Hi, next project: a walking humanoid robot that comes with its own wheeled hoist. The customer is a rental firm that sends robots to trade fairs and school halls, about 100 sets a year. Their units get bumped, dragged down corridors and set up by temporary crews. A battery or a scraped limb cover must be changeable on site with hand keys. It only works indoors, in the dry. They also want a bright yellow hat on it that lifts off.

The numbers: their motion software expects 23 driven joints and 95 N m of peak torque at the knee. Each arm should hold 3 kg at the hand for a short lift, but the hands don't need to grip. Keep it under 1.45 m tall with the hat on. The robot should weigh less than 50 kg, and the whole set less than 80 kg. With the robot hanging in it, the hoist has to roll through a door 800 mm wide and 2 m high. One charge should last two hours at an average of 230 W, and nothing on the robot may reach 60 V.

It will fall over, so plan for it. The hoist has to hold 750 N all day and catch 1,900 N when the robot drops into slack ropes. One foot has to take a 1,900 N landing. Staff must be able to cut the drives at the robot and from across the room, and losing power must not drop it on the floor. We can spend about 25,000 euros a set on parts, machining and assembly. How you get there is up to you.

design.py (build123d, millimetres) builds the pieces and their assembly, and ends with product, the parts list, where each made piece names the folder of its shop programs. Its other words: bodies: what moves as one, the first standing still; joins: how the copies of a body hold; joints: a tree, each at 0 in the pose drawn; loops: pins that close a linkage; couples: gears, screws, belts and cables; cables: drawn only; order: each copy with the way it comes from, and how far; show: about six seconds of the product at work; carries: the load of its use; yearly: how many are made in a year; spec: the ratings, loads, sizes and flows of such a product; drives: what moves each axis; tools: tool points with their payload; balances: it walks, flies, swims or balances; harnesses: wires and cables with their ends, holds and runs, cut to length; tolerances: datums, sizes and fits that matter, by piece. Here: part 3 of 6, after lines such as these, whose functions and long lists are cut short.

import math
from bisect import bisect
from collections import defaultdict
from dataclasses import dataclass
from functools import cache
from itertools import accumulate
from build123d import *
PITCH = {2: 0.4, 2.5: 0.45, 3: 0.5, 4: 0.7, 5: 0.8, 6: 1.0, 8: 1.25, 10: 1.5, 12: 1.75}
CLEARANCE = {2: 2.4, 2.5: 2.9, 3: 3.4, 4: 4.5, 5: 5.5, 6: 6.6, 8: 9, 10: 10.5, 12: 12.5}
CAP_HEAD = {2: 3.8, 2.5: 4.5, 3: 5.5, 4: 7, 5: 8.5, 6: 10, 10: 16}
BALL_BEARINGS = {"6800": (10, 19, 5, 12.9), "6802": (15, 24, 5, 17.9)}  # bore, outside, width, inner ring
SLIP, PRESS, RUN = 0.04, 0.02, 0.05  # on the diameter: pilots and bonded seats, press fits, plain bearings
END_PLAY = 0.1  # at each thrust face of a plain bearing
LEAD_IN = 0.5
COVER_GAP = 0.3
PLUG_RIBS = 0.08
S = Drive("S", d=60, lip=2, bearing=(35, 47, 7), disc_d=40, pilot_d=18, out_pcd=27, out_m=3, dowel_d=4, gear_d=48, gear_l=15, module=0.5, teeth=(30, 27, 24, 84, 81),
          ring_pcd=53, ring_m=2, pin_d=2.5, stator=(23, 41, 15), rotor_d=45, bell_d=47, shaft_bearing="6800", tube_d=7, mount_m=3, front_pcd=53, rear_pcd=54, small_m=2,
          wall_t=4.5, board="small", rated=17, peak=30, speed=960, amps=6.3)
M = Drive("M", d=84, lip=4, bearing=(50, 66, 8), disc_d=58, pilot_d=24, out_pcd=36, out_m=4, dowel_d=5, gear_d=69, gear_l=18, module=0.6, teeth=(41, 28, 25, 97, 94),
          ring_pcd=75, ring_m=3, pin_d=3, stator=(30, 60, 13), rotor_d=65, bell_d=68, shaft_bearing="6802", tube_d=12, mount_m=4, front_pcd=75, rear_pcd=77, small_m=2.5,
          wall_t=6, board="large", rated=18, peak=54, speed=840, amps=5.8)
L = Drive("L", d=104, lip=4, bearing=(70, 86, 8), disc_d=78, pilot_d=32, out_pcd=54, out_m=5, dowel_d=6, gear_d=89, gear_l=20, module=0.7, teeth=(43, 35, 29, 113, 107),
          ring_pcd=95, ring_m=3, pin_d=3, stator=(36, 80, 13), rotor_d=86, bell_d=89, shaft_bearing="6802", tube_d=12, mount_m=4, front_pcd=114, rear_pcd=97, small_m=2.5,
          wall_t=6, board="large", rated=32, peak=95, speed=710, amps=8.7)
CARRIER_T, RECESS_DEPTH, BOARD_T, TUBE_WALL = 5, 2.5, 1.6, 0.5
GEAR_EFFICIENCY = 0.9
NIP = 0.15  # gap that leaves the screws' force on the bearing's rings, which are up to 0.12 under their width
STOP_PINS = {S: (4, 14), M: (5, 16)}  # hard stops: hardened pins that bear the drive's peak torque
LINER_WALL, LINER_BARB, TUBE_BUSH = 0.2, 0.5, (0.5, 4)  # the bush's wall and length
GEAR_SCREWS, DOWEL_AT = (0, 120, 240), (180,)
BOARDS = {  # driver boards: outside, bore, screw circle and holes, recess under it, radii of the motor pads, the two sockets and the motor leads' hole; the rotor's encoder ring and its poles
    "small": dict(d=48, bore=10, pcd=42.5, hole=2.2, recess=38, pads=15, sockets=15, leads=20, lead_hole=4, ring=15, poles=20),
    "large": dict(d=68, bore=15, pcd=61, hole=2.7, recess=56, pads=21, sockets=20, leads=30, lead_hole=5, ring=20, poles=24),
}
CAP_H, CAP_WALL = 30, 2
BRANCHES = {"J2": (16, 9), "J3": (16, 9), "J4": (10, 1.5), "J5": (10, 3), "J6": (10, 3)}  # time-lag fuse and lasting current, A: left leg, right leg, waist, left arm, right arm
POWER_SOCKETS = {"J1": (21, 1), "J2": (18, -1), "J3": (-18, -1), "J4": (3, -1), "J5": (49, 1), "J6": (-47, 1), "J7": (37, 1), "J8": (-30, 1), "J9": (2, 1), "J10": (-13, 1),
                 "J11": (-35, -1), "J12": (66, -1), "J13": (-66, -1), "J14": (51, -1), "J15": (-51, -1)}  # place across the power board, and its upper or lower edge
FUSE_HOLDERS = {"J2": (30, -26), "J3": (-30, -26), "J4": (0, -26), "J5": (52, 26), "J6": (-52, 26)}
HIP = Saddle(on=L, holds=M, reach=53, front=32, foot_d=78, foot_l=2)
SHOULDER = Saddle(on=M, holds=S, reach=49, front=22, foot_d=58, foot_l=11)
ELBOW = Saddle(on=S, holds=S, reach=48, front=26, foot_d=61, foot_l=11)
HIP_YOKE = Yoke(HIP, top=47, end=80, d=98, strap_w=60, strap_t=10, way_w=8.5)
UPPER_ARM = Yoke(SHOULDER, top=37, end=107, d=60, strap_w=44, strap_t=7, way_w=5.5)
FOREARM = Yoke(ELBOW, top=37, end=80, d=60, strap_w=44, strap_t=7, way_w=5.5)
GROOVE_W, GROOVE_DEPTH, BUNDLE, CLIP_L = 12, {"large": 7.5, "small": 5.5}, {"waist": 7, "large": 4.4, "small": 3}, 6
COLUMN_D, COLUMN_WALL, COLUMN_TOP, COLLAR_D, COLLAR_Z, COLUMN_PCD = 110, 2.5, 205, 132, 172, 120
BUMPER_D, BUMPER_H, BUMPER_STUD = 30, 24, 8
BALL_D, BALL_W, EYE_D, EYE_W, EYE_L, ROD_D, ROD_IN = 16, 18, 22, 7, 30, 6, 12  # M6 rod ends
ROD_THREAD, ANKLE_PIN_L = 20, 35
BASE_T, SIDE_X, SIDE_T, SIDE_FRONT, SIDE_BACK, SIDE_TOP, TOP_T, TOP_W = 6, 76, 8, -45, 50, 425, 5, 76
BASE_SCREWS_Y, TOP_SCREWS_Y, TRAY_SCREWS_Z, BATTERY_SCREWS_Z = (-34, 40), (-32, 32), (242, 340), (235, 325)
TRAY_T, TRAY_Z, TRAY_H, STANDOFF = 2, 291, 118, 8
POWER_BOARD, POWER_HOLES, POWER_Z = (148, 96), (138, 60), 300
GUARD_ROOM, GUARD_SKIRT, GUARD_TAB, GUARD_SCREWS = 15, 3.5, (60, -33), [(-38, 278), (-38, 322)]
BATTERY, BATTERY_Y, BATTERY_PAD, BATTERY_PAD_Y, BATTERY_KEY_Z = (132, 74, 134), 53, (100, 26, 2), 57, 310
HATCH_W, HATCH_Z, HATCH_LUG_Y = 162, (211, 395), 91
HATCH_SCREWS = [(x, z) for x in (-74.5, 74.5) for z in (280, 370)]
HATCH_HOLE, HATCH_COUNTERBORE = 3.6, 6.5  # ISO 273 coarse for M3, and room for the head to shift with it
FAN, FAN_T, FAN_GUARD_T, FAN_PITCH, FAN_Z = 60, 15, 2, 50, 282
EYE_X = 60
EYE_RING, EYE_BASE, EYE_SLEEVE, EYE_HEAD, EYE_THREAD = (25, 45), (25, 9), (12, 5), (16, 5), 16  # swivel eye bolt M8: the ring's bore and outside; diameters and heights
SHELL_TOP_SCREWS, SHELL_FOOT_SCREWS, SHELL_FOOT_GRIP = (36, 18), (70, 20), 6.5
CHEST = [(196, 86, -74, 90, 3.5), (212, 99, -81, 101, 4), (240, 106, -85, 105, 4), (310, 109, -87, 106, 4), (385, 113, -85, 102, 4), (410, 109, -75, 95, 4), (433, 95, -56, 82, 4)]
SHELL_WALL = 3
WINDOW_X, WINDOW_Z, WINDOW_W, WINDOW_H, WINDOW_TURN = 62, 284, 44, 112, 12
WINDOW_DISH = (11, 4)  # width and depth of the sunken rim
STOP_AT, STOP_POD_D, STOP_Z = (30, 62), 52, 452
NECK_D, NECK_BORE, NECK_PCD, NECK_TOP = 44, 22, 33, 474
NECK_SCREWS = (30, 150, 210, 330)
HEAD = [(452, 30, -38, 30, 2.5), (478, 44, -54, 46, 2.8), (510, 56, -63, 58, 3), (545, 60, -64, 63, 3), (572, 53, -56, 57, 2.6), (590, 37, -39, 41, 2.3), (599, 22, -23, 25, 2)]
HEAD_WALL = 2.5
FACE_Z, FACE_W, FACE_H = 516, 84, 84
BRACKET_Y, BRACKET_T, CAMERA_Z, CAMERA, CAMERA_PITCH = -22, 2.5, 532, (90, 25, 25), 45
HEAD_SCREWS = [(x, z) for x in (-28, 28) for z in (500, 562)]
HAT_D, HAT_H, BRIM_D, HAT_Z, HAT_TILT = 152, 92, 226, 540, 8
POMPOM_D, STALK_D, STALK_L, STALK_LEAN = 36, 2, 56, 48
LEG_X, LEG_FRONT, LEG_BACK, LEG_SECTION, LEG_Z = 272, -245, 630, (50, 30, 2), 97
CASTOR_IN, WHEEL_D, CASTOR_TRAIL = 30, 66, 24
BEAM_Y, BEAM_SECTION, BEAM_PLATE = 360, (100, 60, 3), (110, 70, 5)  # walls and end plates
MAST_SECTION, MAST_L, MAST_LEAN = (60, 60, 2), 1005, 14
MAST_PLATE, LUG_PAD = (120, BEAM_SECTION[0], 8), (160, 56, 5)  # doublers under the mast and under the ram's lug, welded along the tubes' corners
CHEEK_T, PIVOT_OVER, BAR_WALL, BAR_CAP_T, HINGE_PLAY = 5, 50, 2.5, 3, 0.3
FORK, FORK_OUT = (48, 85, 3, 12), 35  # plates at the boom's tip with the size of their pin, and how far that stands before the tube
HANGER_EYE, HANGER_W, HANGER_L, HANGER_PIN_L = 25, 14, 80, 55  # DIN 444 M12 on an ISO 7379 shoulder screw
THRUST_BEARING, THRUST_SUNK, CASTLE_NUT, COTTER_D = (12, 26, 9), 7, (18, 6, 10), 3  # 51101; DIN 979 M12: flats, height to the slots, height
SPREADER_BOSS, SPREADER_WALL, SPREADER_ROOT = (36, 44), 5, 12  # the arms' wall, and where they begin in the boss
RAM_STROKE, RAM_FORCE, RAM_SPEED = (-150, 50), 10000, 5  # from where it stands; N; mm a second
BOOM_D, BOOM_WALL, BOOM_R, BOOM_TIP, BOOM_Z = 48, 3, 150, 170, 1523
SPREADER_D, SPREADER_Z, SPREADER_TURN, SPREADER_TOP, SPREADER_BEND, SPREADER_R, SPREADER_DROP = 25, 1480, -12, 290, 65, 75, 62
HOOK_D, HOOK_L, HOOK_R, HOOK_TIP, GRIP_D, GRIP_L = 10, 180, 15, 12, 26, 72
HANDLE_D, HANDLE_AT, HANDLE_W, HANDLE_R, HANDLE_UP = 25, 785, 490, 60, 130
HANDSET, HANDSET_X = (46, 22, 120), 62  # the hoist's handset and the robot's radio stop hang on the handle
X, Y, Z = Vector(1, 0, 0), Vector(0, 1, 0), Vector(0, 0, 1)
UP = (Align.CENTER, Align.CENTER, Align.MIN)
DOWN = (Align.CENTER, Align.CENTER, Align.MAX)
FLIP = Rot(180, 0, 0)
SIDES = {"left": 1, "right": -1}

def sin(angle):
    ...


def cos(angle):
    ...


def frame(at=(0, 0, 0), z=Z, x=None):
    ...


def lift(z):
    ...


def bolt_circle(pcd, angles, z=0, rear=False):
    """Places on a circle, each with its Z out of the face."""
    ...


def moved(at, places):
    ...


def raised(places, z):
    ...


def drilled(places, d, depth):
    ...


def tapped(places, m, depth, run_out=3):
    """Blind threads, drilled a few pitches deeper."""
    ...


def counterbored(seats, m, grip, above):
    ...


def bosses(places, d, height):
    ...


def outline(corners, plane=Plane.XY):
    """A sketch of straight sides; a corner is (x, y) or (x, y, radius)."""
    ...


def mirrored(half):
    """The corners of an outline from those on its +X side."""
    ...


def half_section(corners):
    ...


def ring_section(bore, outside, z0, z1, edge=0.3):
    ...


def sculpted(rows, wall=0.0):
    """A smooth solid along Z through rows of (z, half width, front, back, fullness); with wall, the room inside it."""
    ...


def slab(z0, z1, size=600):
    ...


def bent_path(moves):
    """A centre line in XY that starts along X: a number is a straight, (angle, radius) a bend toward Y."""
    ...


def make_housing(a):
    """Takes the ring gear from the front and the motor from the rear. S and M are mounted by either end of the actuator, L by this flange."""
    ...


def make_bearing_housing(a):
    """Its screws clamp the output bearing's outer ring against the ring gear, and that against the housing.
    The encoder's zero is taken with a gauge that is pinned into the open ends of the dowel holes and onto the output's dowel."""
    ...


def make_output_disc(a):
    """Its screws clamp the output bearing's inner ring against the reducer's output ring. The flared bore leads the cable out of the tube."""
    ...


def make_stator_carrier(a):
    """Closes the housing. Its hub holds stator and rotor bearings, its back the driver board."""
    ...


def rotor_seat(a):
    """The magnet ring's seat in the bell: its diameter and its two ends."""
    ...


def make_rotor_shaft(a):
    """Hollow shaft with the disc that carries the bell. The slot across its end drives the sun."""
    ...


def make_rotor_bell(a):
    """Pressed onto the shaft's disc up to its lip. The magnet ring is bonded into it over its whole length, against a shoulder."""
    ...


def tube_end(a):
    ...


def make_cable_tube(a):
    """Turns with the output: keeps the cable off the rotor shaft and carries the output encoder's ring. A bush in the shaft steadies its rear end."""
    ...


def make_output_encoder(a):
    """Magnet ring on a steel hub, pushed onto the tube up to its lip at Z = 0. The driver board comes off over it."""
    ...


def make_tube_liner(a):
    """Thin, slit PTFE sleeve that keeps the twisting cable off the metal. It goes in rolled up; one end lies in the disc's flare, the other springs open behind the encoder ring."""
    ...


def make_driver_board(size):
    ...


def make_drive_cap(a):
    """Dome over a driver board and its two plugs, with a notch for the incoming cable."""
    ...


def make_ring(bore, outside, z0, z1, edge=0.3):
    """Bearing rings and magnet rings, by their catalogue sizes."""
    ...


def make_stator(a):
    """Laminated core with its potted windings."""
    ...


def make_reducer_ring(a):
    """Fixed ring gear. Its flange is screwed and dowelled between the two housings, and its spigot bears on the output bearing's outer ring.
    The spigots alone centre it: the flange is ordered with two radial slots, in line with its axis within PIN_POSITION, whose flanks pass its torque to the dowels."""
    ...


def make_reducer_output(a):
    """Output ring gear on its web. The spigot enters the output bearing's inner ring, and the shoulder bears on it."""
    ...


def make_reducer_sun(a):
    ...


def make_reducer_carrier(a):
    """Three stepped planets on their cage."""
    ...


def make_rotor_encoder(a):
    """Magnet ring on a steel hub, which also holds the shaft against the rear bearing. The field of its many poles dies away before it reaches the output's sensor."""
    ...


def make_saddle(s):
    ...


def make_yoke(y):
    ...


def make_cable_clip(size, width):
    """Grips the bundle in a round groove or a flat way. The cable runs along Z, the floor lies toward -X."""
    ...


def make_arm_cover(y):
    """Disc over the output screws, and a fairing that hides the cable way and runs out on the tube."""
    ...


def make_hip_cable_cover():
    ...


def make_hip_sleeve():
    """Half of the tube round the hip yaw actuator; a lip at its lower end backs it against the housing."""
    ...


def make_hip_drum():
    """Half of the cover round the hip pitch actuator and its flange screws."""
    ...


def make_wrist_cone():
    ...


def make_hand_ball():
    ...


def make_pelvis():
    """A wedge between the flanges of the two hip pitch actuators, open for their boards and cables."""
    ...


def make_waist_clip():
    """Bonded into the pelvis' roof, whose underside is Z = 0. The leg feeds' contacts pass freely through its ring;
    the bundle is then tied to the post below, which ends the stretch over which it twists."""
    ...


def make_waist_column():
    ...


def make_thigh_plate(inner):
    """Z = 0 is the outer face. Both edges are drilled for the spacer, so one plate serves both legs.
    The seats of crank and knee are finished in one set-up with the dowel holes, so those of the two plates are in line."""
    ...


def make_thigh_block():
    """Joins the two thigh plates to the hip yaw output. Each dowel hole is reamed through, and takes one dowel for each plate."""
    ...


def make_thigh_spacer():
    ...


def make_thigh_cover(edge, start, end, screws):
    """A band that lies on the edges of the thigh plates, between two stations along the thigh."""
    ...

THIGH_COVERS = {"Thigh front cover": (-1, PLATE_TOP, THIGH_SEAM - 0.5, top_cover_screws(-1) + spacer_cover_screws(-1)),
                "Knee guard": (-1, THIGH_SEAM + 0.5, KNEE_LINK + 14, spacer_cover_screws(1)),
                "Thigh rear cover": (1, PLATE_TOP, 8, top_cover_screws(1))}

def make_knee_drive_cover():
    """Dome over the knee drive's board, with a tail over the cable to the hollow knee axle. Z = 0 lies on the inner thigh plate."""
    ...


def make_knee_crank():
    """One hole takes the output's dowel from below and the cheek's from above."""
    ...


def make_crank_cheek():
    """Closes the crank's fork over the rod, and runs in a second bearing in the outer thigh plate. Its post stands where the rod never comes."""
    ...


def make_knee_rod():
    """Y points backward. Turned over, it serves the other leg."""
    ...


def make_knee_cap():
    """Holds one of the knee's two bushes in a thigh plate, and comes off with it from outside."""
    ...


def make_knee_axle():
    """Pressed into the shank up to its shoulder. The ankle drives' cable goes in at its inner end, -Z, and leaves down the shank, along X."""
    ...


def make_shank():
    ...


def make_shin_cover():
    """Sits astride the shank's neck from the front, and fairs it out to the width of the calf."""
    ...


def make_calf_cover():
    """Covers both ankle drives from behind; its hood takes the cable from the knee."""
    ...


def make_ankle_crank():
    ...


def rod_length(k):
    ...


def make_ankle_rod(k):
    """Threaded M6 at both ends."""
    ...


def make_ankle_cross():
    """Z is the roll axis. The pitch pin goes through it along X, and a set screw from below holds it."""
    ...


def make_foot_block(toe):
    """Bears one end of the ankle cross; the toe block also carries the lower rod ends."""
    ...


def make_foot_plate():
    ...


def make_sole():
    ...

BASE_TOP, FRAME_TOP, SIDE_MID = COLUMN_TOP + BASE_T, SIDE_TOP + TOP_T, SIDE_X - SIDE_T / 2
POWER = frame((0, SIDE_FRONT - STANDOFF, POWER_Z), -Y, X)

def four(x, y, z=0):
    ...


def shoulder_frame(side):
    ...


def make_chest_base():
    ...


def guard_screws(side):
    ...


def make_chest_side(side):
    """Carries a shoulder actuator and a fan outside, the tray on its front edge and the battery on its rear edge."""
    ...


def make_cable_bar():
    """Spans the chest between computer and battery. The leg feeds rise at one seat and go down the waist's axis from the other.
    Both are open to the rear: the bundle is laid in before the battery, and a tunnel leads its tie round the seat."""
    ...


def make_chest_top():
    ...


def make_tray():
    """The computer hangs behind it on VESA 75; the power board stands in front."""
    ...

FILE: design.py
def make_power_board():
    with BuildPart() as pcb:
        with BuildSketch():
            Rectangle(*POWER_BOARD)
        extrude(amount=BOARD_T)
        drilled(four(POWER_HOLES[0] / 2, POWER_HOLES[1] / 2, BOARD_T), 3.2, BOARD_T)
        for ref, pitch in (dict.fromkeys(BRANCHES, 7.5) | {"J7": 2.5, "J14": 2.5}).items():  # pegs of the Nano-Fit sockets
            x, edge = POWER_SOCKETS[ref]
            drilled([Pos(x + side * pitch / 2, edge * (POWER_BOARD[1] / 2 - 3), BOARD_T) for side in (-1, 1)], 1.7, BOARD_T)
        drilled([Pos(*at, BOARD_T) for at in FUSE_HOLDERS.values()], 2.7, BOARD_T)
    return pcb.part


def make_board_guard():
    """Vented hood that keeps fingers in the chest's windows off the power board. The plugs pass under its skirts."""
    inside, tray, half, height = POWER.position.Y - BOARD_T - GUARD_ROOM, SIDE_FRONT - TRAY_T - COVER_GAP, SIDE_X + CAP_WALL, POWER_BOARD[1] + 2
    with BuildPart() as guard:
        extrude(outline(mirrored([(half, tray), (half, inside - CAP_WALL, 6)]), Plane.XY.offset(POWER_Z)), height / 2 + CAP_WALL, both=True)
        with BuildSketch(Plane.XY.offset(POWER_Z)):
            with Locations((0, tray)):
                Rectangle(2 * half, GUARD_TAB[1] - tray, align=(Align.CENTER, Align.MIN))
        extrude(amount=GUARD_TAB[0] / 2, both=True)
        for front, reach in ((inside, height / 2), (inside + GUARD_SKIRT, height)):
            extrude(outline(mirrored([(SIDE_X, 0), (SIDE_X, front, 6 - CAP_WALL)]), Plane.XY.offset(POWER_Z)), reach, both=True, mode=Mode.SUBTRACT)
        with BuildSketch(Plane(POWER)):  # behind the breastbone, out of the windows' reach
            with GridLocations(7, 28, 9, 3):
                SlotOverall(24, 3, rotation=90)
        extrude(amount=2 * GUARD_ROOM, mode=Mode.SUBTRACT)
        drilled(raised(guard_screws(1) + guard_screws(-1), CAP_WALL), CLEARANCE[3], CAP_WALL)
    return guard.part


def shell_foot_seats():
    return [place * FLIP for place in four(*SHELL_FOOT_SCREWS, COLUMN_TOP - SHELL_FOOT_GRIP)]


@cache
def chest_hull():
    """The chest's skin, with openings for waist, shoulders, neck and lifting eyes."""
    bottom, top = CHEST[0][0], CHEST[-1][0]
    with BuildPart() as hull:
        add(sculpted(CHEST))
        add(sculpted(CHEST, SHELL_WALL) & slab(bottom + SHELL_WALL, FRAME_TOP), mode=Mode.SUBTRACT)
        bosses(four(*SHELL_FOOT_SCREWS, bottom + 1), 10, COLUMN_TOP - bottom - 1)
        drilled([lift(COLUMN_TOP)], COLLAR_D + 1, 20)
        drilled([shoulder_frame(side) for side in (-1, 1)], M.d + 2, M.length)
        drilled([lift(top)], NECK_D + 1, SHELL_WALL)
        drilled([Pos(side * EYE_X, 0, top) for side in (-1, 1)], EYE_BASE[0] + 2, SHELL_WALL)
        drilled(four(*SHELL_TOP_SCREWS, top), CLEARANCE[3], SHELL_WALL)
        counterbored(shell_foot_seats(), 3, SHELL_FOOT_GRIP, 5)
    return hull.part


def window_outline(side, more):
    """A chest window on a plane in front of the skin; more widens it all round."""
    with BuildSketch(Plane(Pos(side * WINDOW_X, -80, WINDOW_Z) * Rot(0, 0, side * WINDOW_TURN) * frame((0, -25, 0), -Y, X))) as window:
        SlotOverall(WINDOW_H + 2 * more, WINDOW_W + 2 * more, rotation=90)
    return window.sketch.face()


def window_funnel(side):
    """The opening with its sunken rim, which follows the skin's curve."""
    (width, depth), skin, window = WINDOW_DISH, sculpted(CHEST), window_outline(side, 0)
    inward, edge = -window.normal_at(), window.outer_wire()
    throat = [edge @ (k / 48) for k in range(48)]
    rim = window_outline(side, 1.25 * width).outer_wire()
    lip = [rim.closest_points(p)[0] for p in throat]
    sunk = lambda ring, by: [skin.find_intersection_points(Axis(p, inward))[0][0] + inward * by for p in ring]
    rings = [lip, sunk(lip, -depth / 4), sunk(throat, depth), [p + inward * 55 for p in throat]]
    return Solid.make_loft([Wire([Edge.make_spline(ring, periodic=True, parameters=list(range(49)))]) for ring in rings], ruled=True)


def make_chest_front():
    """With two oval windows in dished rims."""
    with BuildPart(mode=Mode.PRIVATE) as backing:
        for side in (-1, 1):
            extrude(window_outline(side, WINDOW_DISH[0]), -55)
        add(sculpted(CHEST, SHELL_WALL / 2), mode=Mode.INTERSECT)
        add(sculpted(CHEST, WINDOW_DISH[1] + CAP_WALL), mode=Mode.SUBTRACT)
    with BuildPart() as shell:
        add(chest_hull())
        split(bisect_by=Plane.XZ.offset(COVER_GAP), keep=Keep.TOP)
        add(backing.part)
        add([window_funnel(side) for side in (-1, 1)], mode=Mode.SUBTRACT)
    return shell.part


START_BUTTON = Pos(-STOP_AT[0], STOP_AT[1], CHEST[-1][0])


def hatch_outline(less):
    return outline(mirrored([(HATCH_W / 2 - less, HATCH_Z[0] + less, 10 - less), (HATCH_W / 2 - less, HATCH_Z[1] - less, 10 - less)]), Plane.XZ.offset(-80))


def hatch_lugs():
    return [frame((x, HATCH_LUG_Y, z), Y) for x, z in HATCH_SCREWS]


def make_battery_hatch():
    """With the air outlets, and an opening for the pack's key and charge socket."""
    with BuildPart(mode=Mode.PRIVATE) as posts:
        bosses(hatch_lugs(), 10, 20)
        add(sculpted(CHEST, SHELL_WALL / 2), mode=Mode.INTERSECT)
    with BuildPart() as hatch:
        add(chest_hull())
        extrude(hatch_outline(0.5), -40, mode=Mode.INTERSECT)
        add(posts.part)
        seats = raised(hatch_lugs(), 3)
        drilled(seats, HATCH_HOLE, 3)
        drilled(raised(seats, 20), HATCH_COUNTERBORE, 20)
        with BuildSketch(Plane.XZ.offset(-80)):
            with Locations((0, 368)):
                with GridLocations(56, 9, 2, 4):
                    SlotOverall(46, 4)
            with Locations((0, BATTERY_KEY_Z)):
                SlotOverall(46, 20)
        extrude(amount=-40, mode=Mode.SUBTRACT)
    return hatch.part


def make_chest_back():
    """With the pod of the stop button, the start button's hole and the opening through which the battery is changed."""
    top = CHEST[-1][0]
    with BuildPart(mode=Mode.PRIVATE) as lugs:
        with Locations(*[(x + math.copysign(15, x), HATCH_LUG_Y - 4, z) for x, z in HATCH_SCREWS]):
            Box(40, 8, 12)
        add(sculpted(CHEST, SHELL_WALL / 2), mode=Mode.INTERSECT)
    with BuildPart() as shell:
        add(chest_hull())
        split(bisect_by=Plane.XZ.offset(-COVER_GAP), keep=Keep.BOTTOM)
        bosses([Pos(*STOP_AT, top - 16)], STOP_POD_D, STOP_Z - top + 16)
        fillet(shell.edges().group_by(Axis.Z)[-1], 5)
        drilled([Pos(*STOP_AT, STOP_Z - SHELL_WALL)], STOP_POD_D - 2 * SHELL_WALL, STOP_Z - top + 13)
        with Locations((0, 0, FRAME_TOP)):
            Box(2 * SIDE_X, 2 * STOP_AT[1], 14, align=DOWN, mode=Mode.SUBTRACT)
        drilled([Pos(*STOP_AT, STOP_Z)], 22.3, SHELL_WALL)
        drilled([START_BUTTON], 16.2, SHELL_WALL + 1)
        extrude(hatch_outline(0), -40, mode=Mode.SUBTRACT)
        add(lugs.part)
        drilled(hatch_lugs(), 4, 8)  # for M3 heat-set inserts
    return shell.part


def make_neck_collar():
    top = CHEST[-1][0]
    with BuildPart() as collar:
        add(sculpted([(top, 48, -55, 35, 3.5), (top + 6, 47, -53, 34, 3.5), (top + 11, 42, -48, 30, 3)]))
        drilled([lift(top + 11)], NECK_D + 1, 11)
        drilled([Pos(side * EYE_X, 0, top + 11) for side in (-1, 1)], EYE_RING[1] + 2, 11)  # room for the lifting eyes to turn
        counterbored(four(*SHELL_TOP_SCREWS, top + 2), 3, 2, 10)
    return collar.part


# ---------------------------------------------------------------- head and hat


def neck_profile():
    return [(NECK_BORE / 2, FRAME_TOP, 1), (NECK_D / 2, FRAME_TOP, LEAD_IN), (NECK_D / 2, NECK_TOP, LEAD_IN), (NECK_BORE / 2, NECK_TOP, 1)]


def make_neck():
    with BuildPart() as neck:
        revolve(half_section(neck_profile()), Axis.Z)
        tapped(bolt_circle(NECK_PCD, NECK_SCREWS, NECK_TOP) + bolt_circle(NECK_PCD, NECK_SCREWS, FRAME_TOP, rear=True), 4, 10)
    return neck.part


BRACKET_FOOT_W, BRACKET_BACK, BRACKET_W, BRACKET_WIDENS, BRACKET_TOP, BRACKET_CORNER = 50, 15, 70, 492, 570, 6
CAMERA_PLUG_HOLE = 18
CAMERA_SCREWS = [(side * CAMERA_PITCH / 2, CAMERA_Z) for side in (-1, 1)]

def make_head_bracket():
    """Bent sheet on the neck: carries the camera, and the two head shells clamp it."""
    t, y = BRACKET_T, BRACKET_Y
    with BuildPart() as bracket:
        extrude(outline([(BRACKET_BACK, NECK_TOP), (BRACKET_BACK, NECK_TOP + t), (y + t, NECK_TOP + t, t), (y + t, BRACKET_TOP), (y, BRACKET_TOP), (y, NECK_TOP, 2 * t)], Plane.YZ),
                BRACKET_FOOT_W / 2, both=True)
        extrude(outline(mirrored([(BRACKET_W / 2, BRACKET_WIDENS, BRACKET_CORNER), (BRACKET_W / 2, BRACKET_TOP, BRACKET_CORNER)]), Plane.XZ.offset(-y)), -t)
        drilled([lift(NECK_TOP + t)], NECK_BORE, t)
        drilled(bolt_circle(NECK_PCD, NECK_SCREWS, NECK_TOP + t), CLEARANCE[4], t)
        drilled([frame((x, y, z), -Y) for x, z in HEAD_SCREWS + CAMERA_SCREWS], CLEARANCE[3], t)
        drilled([frame((0, y, CAMERA_Z), -Y)], CAMERA_PLUG_HOLE, t)
    return bracket.part


@cache
def head_hull():
    with BuildPart() as hull:
        add(sculpted(HEAD))
        add(sculpted(HEAD, HEAD_WALL) & slab(HEAD[0][0] + HEAD_WALL, HEAD[-1][0] - HEAD_WALL), mode=Mode.SUBTRACT)
        drilled([lift(NECK_TOP)], NECK_D + 1, 30)
    return hull.part


def face_outline(less):
    half, top, chin = FACE_W / 2 - less, FACE_Z + FACE_H / 2 - less, FACE_Z - FACE_H / 2 + less
    return outline(mirrored([(half - 22, chin, 16), (half, FACE_Z, 40), (half, top - 6, 12)]), Plane.XZ.offset(30))


def head_posts(start, way):
    """Four posts from the bracket to the shell's wall."""
    with BuildPart() as posts:
        bosses([frame((x, start, z), Y * way) for x, z in HEAD_SCREWS], 9, 100)
        add(sculpted(HEAD, HEAD_WALL / 2), mode=Mode.INTERSECT)
    return posts.part


def make_head_front():
    with BuildPart(mode=Mode.PRIVATE) as ribs:
        with Locations(*[(x + math.copysign(20, x), BRACKET_Y - 4.5, z) for x, z in HEAD_SCREWS]):
            Box(49, 9, 9)
        add(sculpted(HEAD, HEAD_WALL / 2), mode=Mode.INTERSECT)
    with BuildPart() as shell:
        add(head_hull())
        split(bisect_by=Plane.XZ.offset(COVER_GAP / 2), keep=Keep.TOP)
        extrude(face_outline(0), 60, mode=Mode.SUBTRACT)
        add(ribs.part)
        drilled([frame((x, BRACKET_Y, z), Y) for x, z in HEAD_SCREWS], 2.3, 9)
    return shell.part


def head_screw_seats():
    return [frame((x, BRACKET_Y + BRACKET_T + 3, z), Y) for x, z in HEAD_SCREWS]


def make_head_back():
    with BuildPart() as shell:
        add(head_hull())
        split(bisect_by=Plane.XZ.offset(-COVER_GAP / 2), keep=Keep.BOTTOM)
        add(head_posts(BRACKET_Y + BRACKET_T, 1))
        counterbored(head_screw_seats(), 3, 3, 100)
    return shell.part


def make_visor():
    with BuildPart() as visor:
        add(head_hull())
        extrude(face_outline(0.2), 60, mode=Mode.INTERSECT)
    return visor.part


HAT = Pos(0, 4, HAT_Z) * Rot(-HAT_TILT, 0, 0)
CROWN = HAT * lift(HAT_H - HAT_D / 2)  # centre of the crown's dome
STALKS = [CROWN * Rot(-12, 0, 0) * Rot(0, side * STALK_LEAN, 0) * lift(HAT_D / 2) for side in (-1, 1)]
HAT_BUTTON = CROWN * Rot(0, 0, 26) * Rot(0, 50, 0) * lift(HAT_D / 2)
HAT_EYES = [CROWN * Rot(0, 0, side * 15) * Rot(72, 0, 0) * lift(HAT_D / 2) for side in (-1, 1)]


def make_hat():
    """Crown and brim; a ring inside rests on the head."""
    r, wall = HAT_D / 2, 2
    with BuildPart(mode=Mode.PRIVATE) as room:
        revolve(outline([(0, -20), (r - wall, -20), (r - wall, HAT_H - wall, r - wall - 0.5), (0, HAT_H - wall)], Plane.XZ), Axis.Z)
    with BuildPart(mode=Mode.PRIVATE) as crown:
        revolve(outline([(0, 0), (r, 0), (BRIM_D / 2, -6, 1), (BRIM_D / 2, -3, 1), (r, 3, 4), (r, HAT_H, r - 0.5), (0, HAT_H)], Plane.XZ), Axis.Z)
    with BuildPart(mode=Mode.PRIVATE) as rest:
        revolve(ring_section(34, 40, HEAD[-1][0], HAT_Z + HAT_H), Axis.Z)
    with BuildPart() as hat:
        add(crown.part.moved(HAT))
        bosses(raised(HAT_EYES, -5), 34, 6)
        bosses(raised(STALKS + [HAT_BUTTON], -1.5), 8, 7.5)
        add(room.part.moved(HAT) - rest.part, mode=Mode.SUBTRACT)
        drilled(raised(STALKS, 6), 2.2, 6)
    return hat.part


def make_stalk():
    with BuildPart() as stalk:
        Cylinder(STALK_D / 2, STALK_L, align=UP)
    return stalk.part


def make_pompom(d, hole, depth):
    with BuildPart() as ball:
        Sphere(d / 2)
        drilled([lift(-d / 2) * FLIP], hole, depth)
    return ball.part


def make_hat_eye():
    with BuildPart() as eye:
        revolve(outline([(0, 0), (17, 0), (17, 4, 3), (0, 4)], Plane.XZ), Axis.Z)
    return eye.part


# ---------------------------------------------------------------- hoist

MAST_FOOT = Vector(0, BEAM_Y, LEG_Z + BEAM_SECTION[1] / 2)
MAST = Pos(MAST_FOOT) * Rot(-MAST_LEAN, 0, 0)
PIVOT = (MAST * lift(MAST_L + PIVOT_OVER)).position
BOOM_CORNER = Vector(0, BOOM_TIP, BOOM_Z)
BOOM_RISE = math.degrees(math.atan2(BOOM_Z - PIVOT.Z, PIVOT.Y - BOOM_TIP))
BOOM_TANGENT, BOOM_TAIL = BOOM_R * math.tan(math.radians(BOOM_RISE / 2)), 30
BOOM_MOVES = [BOOM_TAIL + (BOOM_CORNER - PIVOT).length - BOOM_TANGENT, (BOOM_RISE, BOOM_R), BOOM_TIP - BOOM_TANGENT - FORK_OUT]
BOOM = frame(PIVOT, X, BOOM_CORNER - PIVOT) * Pos(-BOOM_TAIL, 0, 0)
SPREADER_MOVES = [SPREADER_TOP / 2 - SPREADER_ROOT, (SPREADER_BEND, SPREADER_R), SPREADER_DROP]
HOOK_MOVES = [HOOK_TIP, (120, HOOK_R), HOOK_L, (120, HOOK_R), HOOK_TIP]
HANDLE_MOVES = [HANDLE_UP, (90, HANDLE_R), HANDLE_W - 2 * HANDLE_R, (90, HANDLE_R), HANDLE_UP]
LUG_H, LUG_W, LUG_FLANK = 45, 50, 30
MAST_START = MAST_PLATE[2] / cos(MAST_LEAN)
MAST_LUG = MAST * frame((0, -MAST_SECTION[1] / 2 - LUG_PAD[2], 400), X, Z)
BOOM_LUG = BOOM * Pos(BOOM_TAIL + 170, BOOM_D / 2, 0)
CONTROL_BOX = MAST * frame((0, MAST_SECTION[1] / 2, 893), Y, X)


def middle_of(moves):
    """The frame at the middle of a bent piece: X along it, Y toward the inside of its bends."""
    path = bent_path(moves)
    return frame(path @ 0.5, Z, path % 0.5)


def box_section(section, plane):
    w, h, wall = section
    with BuildSketch(plane) as tube:
        RectangleRounded(w, h, 2 * wall)
        RectangleRounded(w - 2 * wall, h - 2 * wall, wall, mode=Mode.SUBTRACT)
    return tube.sketch


def castor_holes():
    return [Pos(0, y, LEG_SECTION[1] / 2) for y in (LEG_FRONT + CASTOR_IN, LEG_BACK - CASTOR_IN)]


def make_hoist_leg():
    with BuildPart() as leg:
        extrude(box_section(LEG_SECTION, Plane.XZ.offset(-LEG_BACK)), LEG_BACK - LEG_FRONT)
        drilled(castor_holes(), CLEARANCE[10], LEG_SECTION[1])
    return leg.part


BEAM_HALF = LEG_X - LEG_SECTION[0] / 2 - BEAM_PLATE[2]
BEAM_VENT = ([lift(-BEAM_SECTION[1] / 2) * FLIP], 5, BEAM_SECTION[2])


def make_hoist_beam():
    with BuildPart() as beam:
        extrude(box_section(BEAM_SECTION, Plane.YZ), BEAM_HALF, both=True)
        drilled(*BEAM_VENT)
    return beam.part


def make_hoist_plate(size):
    """Leads a load past a tube's thin face into its side walls: the beam's twist, the mast's moment or the ram's thrust."""
    with BuildPart() as plate:
        with BuildSketch():
            RectangleRounded(*size[:2], 10)
        extrude(amount=size[2])
    return plate.part


def make_crush_sleeve(d, wall, section):
    with BuildPart() as sleeve:
        with BuildSketch():
            Circle(d / 2)
            Circle(d / 2 - wall, mode=Mode.SUBTRACT)
        extrude(amount=section[1] / 2 - section[2] - 0.1, both=True)
    return sleeve.part


def make_spreader_cap():
    with BuildPart() as cap:
        Cylinder(SPREADER_D / 2, BAR_CAP_T, align=UP)
    return cap.part


def control_box_screws():
    return [CONTROL_BOX * Pos(0, side * 88) for side in (-1, 1)]


def make_hoist_mast():
    with BuildPart() as mast:
        extrude(box_section(MAST_SECTION, Plane.XY.offset(-20)), MAST_L + 20)
        split(bisect_by=Plane(lift(MAST_START) * Rot(MAST_LEAN, 0, 0)), keep=Keep.TOP)
        drilled(moved(MAST.inverse(), control_box_screws()), CLEARANCE[6], MAST_SECTION[1])
    return mast.part


def make_bent(moves, d, wall=0, holes=()):
    with BuildPart() as tube:
        with BuildSketch(Plane.YZ):
            Circle(d / 2)
            if wall:
                Circle(d / 2 - wall, mode=Mode.SUBTRACT)
        sweep(path=bent_path(moves))
        if holes:
            drilled(raised(holes, 1), CLEARANCE[10], d + 2)
    return tube.part


def boom_holes():
    return [Pos(BOOM_TAIL, 0, BOOM_D / 2)]


SPREADER_ARMS = [Rot(0, 0, turn) * frame((SPREADER_ROOT, 0, 0), Y, X) for turn in (180, 0)]
THRUST_Z = THRUST_SUNK - SPREADER_BOSS[1] / 2 - THRUST_BEARING[2]  # the bearing's underside, from the spreader's middle
COTTER = frame((0, 0, SPREADER_Z + THRUST_Z - CASTLE_NUT[1] - COTTER_D / 2 - 0.2 - BOOM_Z), X)  # from the hanger's eye


def spreader_boss_profile():
    bore, race, r, half = CLEARANCE[FORK[3]] / 2, THRUST_BEARING[1] / 2 + 0.1, SPREADER_BOSS[0] / 2, SPREADER_BOSS[1] / 2
    return [(bore, half, LEAD_IN), (r, half, 2), (r, -half, 1), (race, -half, LEAD_IN), (race, THRUST_SUNK - half), (bore, THRUST_SUNK - half)]


def make_spreader_boss():
    """Turns on the hanger. Both arms are welded into its sockets, so no hole weakens them."""
    with BuildPart() as boss:
        revolve(half_section(spreader_boss_profile()), Axis.Z)
        drilled([frame((side * SPREADER_ROOT, 0, 0), X * -side) for side in (-1, 1)], SPREADER_D + 0.2, SPREADER_BOSS[0])
    return boss.part


def make_cheek(width, height, thickness, m=10):
    """A strap with an eye."""
    with BuildPart() as cheek:
        with BuildSketch():
            Rectangle(width, height, align=(Align.CENTER, Align.MIN))
            with Locations((0, height)):
                Circle(width / 2)
                Circle(CLEARANCE[m] / 2, mode=Mode.SUBTRACT)
        extrude(amount=thickness)
    return cheek.part


def make_lug():
    """Takes one end of the ram, and stands on its edge at Y = 0. The long foot spreads the thrust over the tube's thin wall."""
    apex = LUG_H + LUG_W / 2 / sin(LUG_FLANK)
    foot = apex * sin(LUG_FLANK) / cos(LUG_FLANK)
    with BuildPart() as lug:
        extrude(outline([(-foot, 0), (foot, 0), (0, apex, LUG_W / 2)]), CHEEK_T)
        drilled([Pos(0, LUG_H, CHEEK_T)], CLEARANCE[10], CHEEK_T)
    return lug.part


def spacer_profile(length, m):
    return [(CLEARANCE[m] / 2, 0), (m, 0, LEAD_IN), (m, length, LEAD_IN), (CLEARANCE[m] / 2, length)]


def make_spacer(length, m):
    with BuildPart() as spacer:
        revolve(half_section(spacer_profile(length, m)), Axis.Z)
    return spacer.part


PIVOT_SPACER, HANGER_SPACER = ((MAST_SECTION[0] - BOOM_D) / 2 - HINGE_PLAY, 10), ((BOOM_D - HANGER_W) / 2 - 1, FORK[3])  # length and bolt
RAM_ENDS = [(lug * Pos(0, LUG_H)).position for lug in (MAST_LUG, BOOM_LUG)]
RAM, RAM_L, CLEVIS_W = frame(RAM_ENDS[0], RAM_ENDS[1] - RAM_ENDS[0], X), (RAM_ENDS[1] - RAM_ENDS[0]).length, 24
RAM_TUBE_END, RAM_RELEASE = 425, (46, 30)
RAM_NUT = RAM_TUBE_END - 60 - RAM_STROKE[1]


def clevis(z, way):
    with Locations(lift(z + way * 22)):
        Box(CLEVIS_W, 26, 72)
    with Locations(lift(z)):
        Box(CHEEK_T + 2 * HINGE_PLAY, 60, 84, mode=Mode.SUBTRACT)
    drilled([frame((CLEVIS_W / 2, 0, z), X)], CLEARANCE[10], CLEVIS_W)


def make_ram_case():
    """Electric linear actuator; Z runs from pin to pin."""
    with BuildPart() as case:
        bosses([lift(50)], 46, RAM_TUBE_END - 50)
        bosses([Pos(0, -45, 60)], 62, 170)
        clevis(0, 1)
        drilled([lift(RAM_TUBE_END)], 28.1, 60)
        drilled([lift(RAM_NUT + RAM_STROKE[1] + 0.2)], 36.1, 20.4 + RAM_STROKE[1] - RAM_STROKE[0])
    return case.part


def make_ram_rod():
    with BuildPart() as rod:
        bosses([lift(RAM_NUT - 20)], 36, 20)
        bosses([lift(RAM_NUT)], 28, RAM_L - RAM_NUT - 50)
        clevis(RAM_L, -1)
    return rod.part


def make_ram_release():
    """Fluted collar under the rod's fork. Turned by hand, it lowers the boom without power."""
    d, length = RAM_RELEASE
    with BuildPart() as collar:
        with BuildSketch(Plane.XY.offset(RAM_L - 58)):
            Circle(d / 2)
            Circle(14, mode=Mode.SUBTRACT)
            with PolarLocations(d / 2 + 2, 10):
                Circle(4, mode=Mode.SUBTRACT)
        extrude(amount=-length)
    return collar.part


def make_control_box():
    with BuildPart() as box:
        Box(110, 160, 70, align=UP)
        fillet(box.edges().filter_by(Axis.Y), 14)
        Box(40, 192, 3, align=UP)
        drilled(raised(moved(CONTROL_BOX.inverse(), control_box_screws()), 3), CLEARANCE[6], 3)
    return box.part


def make_handset(keys):
    """Hangs by its clip on the handle, whose axis is X. Each key is (distance below that, diameter, height)."""
    (width, depth, length), r = HANDSET, (HANDLE_D - SLIP) / 2
    with BuildPart() as handset:
        with Locations((0, r + depth / 2, r - length / 2)):
            Box(*HANDSET)
        fillet(handset.edges().filter_by(Axis.Y), 10)
        extrude(outline([(r + 1.5, 0), (r + 1.5, r + 1.5, r + 1.4), (-r - 1.5, r + 1.5, r + 1.4), (-r - 1.5, -r), (-r, -r), (-r, r, r - 0.1), (r, r, r - 0.1), (r, 0)], Plane.YZ), width / 4, both=True)
        for below, d, height in keys:
            bosses([frame((0, r + depth, -below), Y)], d, height)
    return handset.part


HANDSETS = [Pos((MAST * Pos(side * HANDSET_X, (MAST_SECTION[1] + HANDLE_D) / 2, HANDLE_AT)).position) for side in (1, -1)]
CASTOR_H = LEG_Z - LEG_SECTION[1] / 2
WHEEL_AXLE = frame((0, -CASTOR_TRAIL, WHEEL_D / 2 - CASTOR_H), X)


def make_castor_head():
    with BuildPart() as head:
        revolve(half_section([(5, 0), (23, 0), (23, -8, 1), (9, -8), (9, -12.2), (12, -12.2), (12, -14), (5, -14)]), Axis.Z)
    return head.part


def make_castor_fork(braked):
    axle = (-CASTOR_TRAIL, WHEEL_D / 2 - CASTOR_H)
    with BuildPart() as fork:
        extrude(outline([(22, -8.1), (-34, -8.1, 6), (axle[0] - 12, axle[1] - 10, 8), (axle[0] + 10, axle[1] - 10, 8)], Plane.YZ), 18, both=True)
        with Locations(lift(-12.1)):
            Box(29.4, 120, 80, align=DOWN, mode=Mode.SUBTRACT)
        drilled([Pos()], 18.1, 14)
        bosses([WHEEL_AXLE * lift(-20)], 8, 40)
        if braked:  # pedal
            extrude(outline([(-28, -9), (-46, -9), (-66, -20), (-65, -22.5), (-45, -12), (-28, -12)], Plane.YZ), 13, both=True)
    return fork.part


def make_castor_wheel():
    with BuildPart() as wheel:
        revolve(outline([(4.05, -14.5), (12, -14.5), (14, -12), (WHEEL_D / 2, -12, 6), (WHEEL_D / 2, 12, 6), (14, 12), (12, 14.5), (4.05, 14.5)], Plane.XZ), Axis.Z)
    return wheel.part


def make_round_plug(d, wall):
    ribs = (d + PLUG_RIBS) / 2 - wall
    with BuildPart() as plug:
        revolve(outline([(0, -12), (ribs, -12, 1), (ribs, 0), (d / 2, 0), (d / 2, 5, 4), (0, 5)], Plane.XZ), Axis.Z)
    return plug.part


def make_handle_grip():
    with BuildPart() as grip:
        revolve(outline([(0, -5), (17, -5, 4), (17, 100, 2), (HANDLE_D / 2 - 0.4, 100), (HANDLE_D / 2 - 0.4, 0), (0, 0)], Plane.XZ), Axis.Z)
    return grip.part


def make_tube_plug(section):
    w, h, wall = section
    with BuildPart() as plug:
        with BuildSketch():
            RectangleRounded(w, h, 2 * wall)
        extrude(amount=4)
        with BuildSketch():
            RectangleRounded(w - 2 * wall + PLUG_RIBS, h - 2 * wall + PLUG_RIBS, wall + 1)
        extrude(amount=-12)
    return plug.part


# ---------------------------------------------------------------- other bought parts


def make_screw(kind, m, length):
    tip = [(0, -length), (m / 2, -length, 0.12 * m)]
    with BuildPart() as screw:
        if kind == "ISO4762":
            top = m
            revolve(half_section([*tip, (m / 2, 0), (CAP_HEAD[m] / 2, 0), (CAP_HEAD[m] / 2, top, 0.1 * m), (0, top)]), Axis.Z)
        elif kind == "ISO10642":
            top = 0
            revolve(half_section([*tip, (m / 2, -0.62 * m), (1.12 * m, 0), (0, 0)]), Axis.Z)
        else:
            top = (0.55 if kind == "ISO7380" else 0.83) * m
            point = tip if kind == "ISO7380" else [(0, -length), (0.3, -length), (m / 2, 0.8 * m - length)]
            rim = (0.95 if m < 6 else 0.875) * m
            revolve(half_section([*point, (m / 2, 0), (rim, 0), (rim, top - 0.45 * m), (0.75 * m, top - 0.15 * m), (0.42 * m, top), (0, top)]), Axis.Z)
        with BuildSketch(Plane.XY.offset(top)):
            RegularPolygon((0.4 if kind == "ISO4762" else 0.32) * m, 6, major_radius=False)
        extrude(amount=-0.45 * m, mode=Mode.SUBTRACT)
    return screw.part


def make_set_screw(m, length):
    with BuildPart() as screw:
        revolve(half_section([(0, -length), (m / 2, -length, 0.12 * m), (m / 2, 0), (0, 0)]), Axis.Z)
        with BuildSketch():
            RegularPolygon(m / 4, 6, major_radius=False)
        extrude(amount=-0.45 * m, mode=Mode.SUBTRACT)
    return screw.part


def make_pin(d, length):
    with BuildPart() as pin:
        revolve(half_section([(0, 0), (d / 2, 0, d / 10), (d / 2, length, d / 10), (0, length)]), Axis.Z)
    return pin.part


def make_nut(m, flats, height, collar=0):
    with BuildPart() as nut:
        with BuildSketch():
            RegularPolygon(flats / 2, 6, major_radius=False)
            Circle(m / 2, mode=Mode.SUBTRACT)
        extrude(amount=height)
        if collar:
            revolve(ring_section(m, flats - 1, height - 1, height + collar, 0.6), Axis.Z)
    return nut.part


def make_lifting_eye():
    """Turns on its screw's sleeve, so the tether pulls it into its own plane."""
    bore, outside = EYE_RING
    with BuildPart() as eye:
        bosses([lift(END_PLAY)], *EYE_BASE)
        with Locations(frame((0, 0, outside / 2 + 0.5), Y, Z)):
            Torus((outside + bore) / 4, (outside - bore) / 4)
        drilled([lift(outside / 2)], EYE_HEAD[0] + 0.5, outside / 2 - EYE_SLEEVE[1] + END_PLAY)
        drilled([lift(EYE_SLEEVE[1])], EYE_SLEEVE[0] + 2 * RUN, EYE_SLEEVE[1])
    return eye.part


def make_eye_screw():
    """Captive in the lifting eye. Its sleeve is clamped on the plate at Z = 0."""
    (sleeve, neck), (head, height) = EYE_SLEEVE, EYE_HEAD
    with BuildPart() as screw:
        revolve(half_section([(0, -EYE_THREAD), (4, -EYE_THREAD, 1), (4, 0), (sleeve / 2, 0), (sleeve / 2, neck), (head / 2, neck), (head / 2, neck + height, 1), (0, neck + height)]), Axis.Z)
        with BuildSketch(Plane.XY.offset(neck + height)):
            RegularPolygon(3, 6, major_radius=False)
        extrude(amount=-4, mode=Mode.SUBTRACT)
    return screw.part


def make_hanger():
    """DIN 444 M12: the eye's axis is X, the shank points down."""
    with BuildPart() as bolt:
        Cylinder(FORK[3] / 2, HANGER_L, align=DOWN)
        with Locations(frame(z=X)):
            Cylinder(HANGER_EYE / 2, HANGER_W)
            Cylinder((FORK[3] + RUN) / 2, HANGER_W, mode=Mode.SUBTRACT)
        drilled([COTTER * lift(FORK[3])], COTTER_D, 2 * FORK[3])
    return bolt.part


def make_hanger_pin():
    """ISO 7379: a ground shoulder of 12 and an M10 thread."""
    with BuildPart() as screw:
        revolve(half_section([(0, -HANGER_PIN_L - 16), (5, -HANGER_PIN_L - 16, 1), (5, -HANGER_PIN_L), (FORK[3] / 2, -HANGER_PIN_L), (FORK[3] / 2, 0), (9, 0), (9, 9, 1), (0, 9)]), Axis.Z)
        with BuildSketch(Plane.XY.offset(9)):
            RegularPolygon(3, 6, major_radius=False)
        extrude(amount=-5, mode=Mode.SUBTRACT)
    return screw.part


def make_castle_nut():
    flats, body, height = CASTLE_NUT
    with BuildPart() as nut:
        add(make_nut(FORK[3], flats, body, height - body))
        with BuildSketch(Plane.XY.offset(body)):
            for turn in (0, 60, 120):
                Rectangle(2 * flats, COTTER_D + 0.5, rotation=turn)
        extrude(amount=height, mode=Mode.SUBTRACT)
    return nut.part


def make_bumper():
    with BuildPart() as bumper:
        revolve(outline([(0, 1 - BUMPER_STUD), (2.5, 1 - BUMPER_STUD), (2.5, 0), (8, 0), (BUMPER_D / 2, 4, 2), (BUMPER_D / 2, BUMPER_H, 6), (0, BUMPER_H)], Plane.XZ), Axis.Z)
    return bumper.part


def battery_screws():
    return [frame((side * SIDE_MID, SIDE_BACK + 3, z), Y) for side in (-1, 1) for z in BATTERY_SCREWS_Z]


def make_battery():
    with BuildPart() as pack:
        with Locations((0, BATTERY_Y, BASE_TOP + BATTERY_PAD[2])):
            Box(*BATTERY, align=UP)
        fillet(pack.edges().filter_by(Axis.Z), 10)
        bosses([frame((x, BATTERY_Y + BATTERY[1] / 2, BATTERY_KEY_Z), Y) for x in (-13, 13)], 16, 12)  # on/off key and charge socket
        with Locations(*[(0, SIDE_BACK + 1.5, z) for z in BATTERY_SCREWS_Z]):
            Box(2 * SIDE_X + 4, 3, 16)
        drilled(battery_screws(), CLEARANCE[4], 3)
    return pack.part


def make_unit(size, corner, holes, d, depth):
    """A boxed unit on Z = 0 with its mounting holes: computer, camera, inertial unit."""
    with BuildPart() as unit:
        Box(*size, align=UP)
        fillet(unit.edges().filter_by(Axis.Z), corner)
        drilled([hole * FLIP for hole in holes], d, depth)
    return unit.part


def make_fan():
    with BuildPart() as fan:
        with BuildSketch():
            RectangleRounded(FAN, FAN, 4)
            Circle(FAN / 2 - 1.5, mode=Mode.SUBTRACT)
            Circle(12)
            with PolarLocations(20, 7):
                Rectangle(20, 2, rotation=20)
        extrude(amount=FAN_T)
        drilled(four(FAN_PITCH / 2, FAN_PITCH / 2, FAN_T), CLEARANCE[3], FAN_T)
    return fan.part


def make_fan_guard():
    with BuildPart() as guard:
        with BuildSketch():
            RectangleRounded(FAN, FAN, 4)
            for r in (28, 22, 16, 10):
                Circle(r, mode=Mode.SUBTRACT)
                Circle(r - 4.5)
            for turn in (45, -45):
                Rectangle(FAN, 1.5, rotation=turn)
        extrude(amount=FAN_GUARD_T)
        drilled(four(FAN_PITCH / 2, FAN_PITCH / 2, FAN_GUARD_T), CLEARANCE[3], FAN_GUARD_T)
    return guard.part


def make_button(thread, head, height, below):
    """A panel button: its bezel lies on Z = 0."""
    with BuildPart() as button:
        revolve(outline([(0, -below), (thread / 2, -below), (thread / 2, 0), (thread / 2 + 3, 0), (thread / 2 + 3, 0.4 * height), (head / 2, 0.4 * height), (head / 2, height, 0.45 * height), (0, height)],
                        Plane.XZ), Axis.Z)
    return button.part


# ---------------------------------------------------------------- list of pieces

PIECES, SHAPES = {}, {}
ALU, SOFT_ALU, STEEL, TUBE_STEEL, STAINLESS, NYLON = "aluminium 7075-T6", "aluminium 6061-T6", "alloy steel 42CrMo4", "mild steel S235", "stainless steel 304", "PA12"
STRONG_STEEL = "structural steel S355"
BLACK, SHELL, GLOSS, GREY, IVORY = "#2b2d30 anodised aluminium", "#33353a plastic", "#0c0d10 plastic", "#55575a anodised aluminium", "#eeecdc paint"
SCREW_NAMES = {"ISO4762": "Cap screw", "ISO10642": "Countersunk screw", "ISO7380": "Button screw", "TAPPING": "Tapping screw"}
CAP, SUNK, BUTTON, TAPPING = SCREW_NAMES


def made(name, material, finish, make, *sizes, **more):
    PIECES[name] = {"folder": name.lower().replace(" ", "_"), "material": material, "finish": finish, **more}
    SHAPES[name] = cache(lambda: make(*sizes))


def bought(name, what, make, *sizes, **more):
    PIECES[name] = {"bought": what, **more}
    SHAPES[name] = cache(lambda: make(*sizes))


def threads(places, m, depth, male=False):
    return [{"male": male, "d": m, "pitch": PITCH[m], "from": place.position, "to": (place * lift(-depth)).position} for place in places]


def dowel(d, length):
    """Lists a dowel pin, and gives its name."""
    if (name := f"Dowel {d}x{length}") not in PIECES:
        bought(name, f"ISO2338 {d}x{length}", make_pin, d, length)
    return name


for a in (S, M, L):
    bore, outside, width = a.bearing
    grams = {"S": (30, 112, 21, 46, 60, 40, 5), "M": (80, 190, 35, 109, 138, 65, 19), "L": (110, 360, 58, 145, 286, 135, 35)}[a.size]
    bearing = f"sealed {'four-point contact ball' if a is S else 'crossed roller'} bearing {bore} x {outside} x {width}"
    motor = f"frameless outer-rotor motor {a.stator[1]} x {a.stator[2]}, 48 V {a.amps} A, {a.rated / a.ratio / GEAR_EFFICIENCY:.2f} N m, {round(a.speed * a.ratio / 6, -2):.0f} rpm, with thermistor"
    reducer = f"Wolfrom planetary reducer set {a.gear_d} mm {a.ratio:g}:1, case-hardened, hollow sun"
    made(f"Housing {a.size}", ALU, BLACK, make_housing, a)
    made(f"Bearing housing {a.size}", ALU, BLACK, make_bearing_housing, a)
    made(f"Output disc {a.size}", ALU, "aluminium", make_output_disc, a)
    made(f"Stator carrier {a.size}", ALU, BLACK, make_stator_carrier, a)
    made(f"Rotor shaft {a.size}", STEEL, "blackened steel", make_rotor_shaft, a)
    made(f"Rotor bell {a.size}", STEEL, "blackened steel", make_rotor_bell, a)
    made(f"Cable tube {a.size}", STAINLESS, "stainless steel", make_cable_tube, a)
    bought(f"Output bearing {a.size} inner", bearing, make_ring, bore, a.disc_d, -a.disc_t, -a.lip, finish="steel", material="steel", grams=grams[0] / 2)
    bought(f"Output bearing {a.size} outer", bearing, make_ring, a.disc_d + 0.1, outside, -a.disc_t, -a.lip, finish="steel", material="steel", grams=grams[0] / 2)
    bought(f"Stator {a.size}", motor, make_stator, a, finish="copper", material="steel", grams=grams[1])
    bought(f"Rotor {a.size}", motor, make_ring, a.stator[1] + 1, a.rotor_d, *rotor_seat(a)[1:], finish="steel", material="steel", grams=grams[2])
    bought(f"Reducer {a.size} ring", reducer, make_reducer_ring, a, finish="blackened steel", material="steel", grams=grams[3])
    bought(f"Reducer {a.size} output", reducer, make_reducer_output, a, finish="steel", material="steel", grams=grams[4],
           threads=threads(bolt_circle(a.out_pcd, GEAR_SCREWS, -a.disc_end - NIP), a.out_m, a.web_end - a.disc_end - NIP))
    bought(f"Reducer {a.size} carrier", reducer, make_reducer_carrier, a, finish="steel", material="steel", grams=grams[5])
    bought(f"Reducer {a.size} sun", reducer, make_reducer_sun, a, finish="steel", material="steel", grams=grams[6])
    bought(f"Rotor encoder ring {a.size}", f"encoder magnet ring on hub, size {a.size}, N35SH, {BOARDS[a.board]['poles']} poles on its face", make_rotor_encoder, a, finish="nickel", material="steel", grams=4)
    bought(f"Cable bush {a.size}", f"slit, flared PTFE cable bush {a.tube_d - 2 * TUBE_WALL:g} x {tube_end(a):.0f}", make_tube_liner, a, finish="white plastic", material="PTFE", grams=1, flexible=True)
for a in (S, M):
    made(f"Driver board {a.board}", "FR4", "green plastic", make_driver_board, a.board)
    made(f"Drive cap {a.size}", NYLON, SHELL, make_drive_cap, a)
    made(f"Groove clip {a.board}", NYLON, SHELL, make_cable_clip, a.board, GROOVE_W)
    made(f"Flat clip {a.board}", NYLON, SHELL, make_cable_clip, a.board, (UPPER_ARM if a is S else HIP_YOKE).way_w - COVER_GAP)
    bought(f"Stop pin {a.size}", "hardened dowel pin ISO 8734 {} x {}".format(*STOP_PINS[a]), make_pin, *STOP_PINS[a], finish="steel", material="steel", grams=1.4 if a is S else 2.4)
    bought(f"Output encoder ring {a.board}", f"encoder magnet ring on hub, bore {a.tube_d}, N45SH, 2 poles across", make_output_encoder, a, finish="nickel", material="steel", grams=0.6 if a is S else 1)
    bought(f"Tube bush {a.board}", f"PTFE-lined wrapped bush {a.tube_d} x {a.tube_d + 2 * TUBE_BUSH[0]:g} x {TUBE_BUSH[1]}", make_ring, a.tube_d + RUN, a.tube_d + 2 * (TUBE_BUSH[0] + PRESS), 0, TUBE_BUSH[1], 0.1,
           finish="bronze", material="bronze", grams=0.5)
for code, (bore, outside, width, inner) in BALL_BEARINGS.items():
    bought(f"Bearing {code} inner", f"BEARING {code}", make_ring, bore, inner, 0, width)
    bought(f"Bearing {code} outer", f"BEARING {code}", make_ring, inner + 0.1, outside, 0, width)

made("Pelvis", ALU, BLACK, make_pelvis)
made("Waist column", SOFT_ALU, BLACK, make_waist_column)
made("Hip drum", NYLON, "#44464c plastic", make_hip_drum)
made("Hip saddle", ALU, BLACK, make_saddle, HIP)
made("Hip yoke", ALU, BLACK, make_yoke, HIP_YOKE)
made("Hip sleeve", NYLON, SHELL, make_hip_sleeve)
made("Hip cable cover", NYLON, SHELL, make_hip_cable_cover)
made("Thigh block", ALU, BLACK, make_thigh_block)
made("Thigh inner plate", ALU, BLACK, make_thigh_plate, True)
made("Thigh outer plate", ALU, BLACK, make_thigh_plate, False)
made("Thigh spacer", SOFT_ALU, BLACK, make_thigh_spacer)

for name, sizes in THIGH_COVERS.items():
    made(name, NYLON, SHELL, make_thigh_cover, *sizes)
made("Knee drive cover", NYLON, SHELL, make_knee_drive_cover)
made("Knee crank", ALU, "aluminium", make_knee_crank)
made("Knee rod", ALU, BLACK, make_knee_rod)
made("Crank cheek", ALU, "aluminium", make_crank_cheek)
made("Knee axle", STEEL, "blackened steel", make_knee_axle)
made("Knee cap", ALU, BLACK, make_knee_cap)
made("Shank", ALU, BLACK, make_shank)
made("Shin cover", NYLON, SHELL, make_shin_cover)
made("Calf cover", NYLON, SHELL, make_calf_cover)
made("Ankle crank", ALU, "aluminium", make_ankle_crank)
for k, which in enumerate(("long", "short")):
    made(f"Ankle rod {which}", STAINLESS, "stainless steel", make_ankle_rod, k, threads=threads([FLIP, lift(rod_length(k))], ROD_D, ROD_THREAD, male=True))
made("Ankle cross", STEEL, "blackened steel", make_ankle_cross)
made("Toe block", ALU, BLACK, make_foot_block, True)
made("Heel block", ALU, BLACK, make_foot_block, False)
made("Foot plate", ALU, GREY, make_foot_plate)
made("Sole", "rubber NR", "black rubber", make_sole)
made("Shoulder saddle", ALU, BLACK, make_saddle, SHOULDER)
made("Upper arm", ALU, BLACK, make_yoke, UPPER_ARM)
made("Upper arm cover", NYLON, SHELL, make_arm_cover, UPPER_ARM)
made("Elbow saddle", ALU, BLACK, make_saddle, ELBOW)
made("Forearm", ALU, BLACK, make_yoke, FOREARM)
made("Forearm cover", NYLON, SHELL, make_arm_cover, FOREARM)
made("Wrist cone", SOFT_ALU, BLACK, make_wrist_cone)
made("Hand ball", NYLON, SHELL, make_hand_ball)
made("Chest base", SOFT_ALU, BLACK, make_chest_base)
for which, side in SIDES.items():
    made(f"Chest side {which}", SOFT_ALU, BLACK, make_chest_side, side)
made("Chest top", ALU, BLACK, make_chest_top)
made("Tray", "aluminium 5052-H32", BLACK, make_tray)
made("Board guard", NYLON, SHELL, make_board_guard)
made("Cable bar", NYLON, SHELL, make_cable_bar)
made("Waist clip", NYLON, SHELL, make_waist_clip)
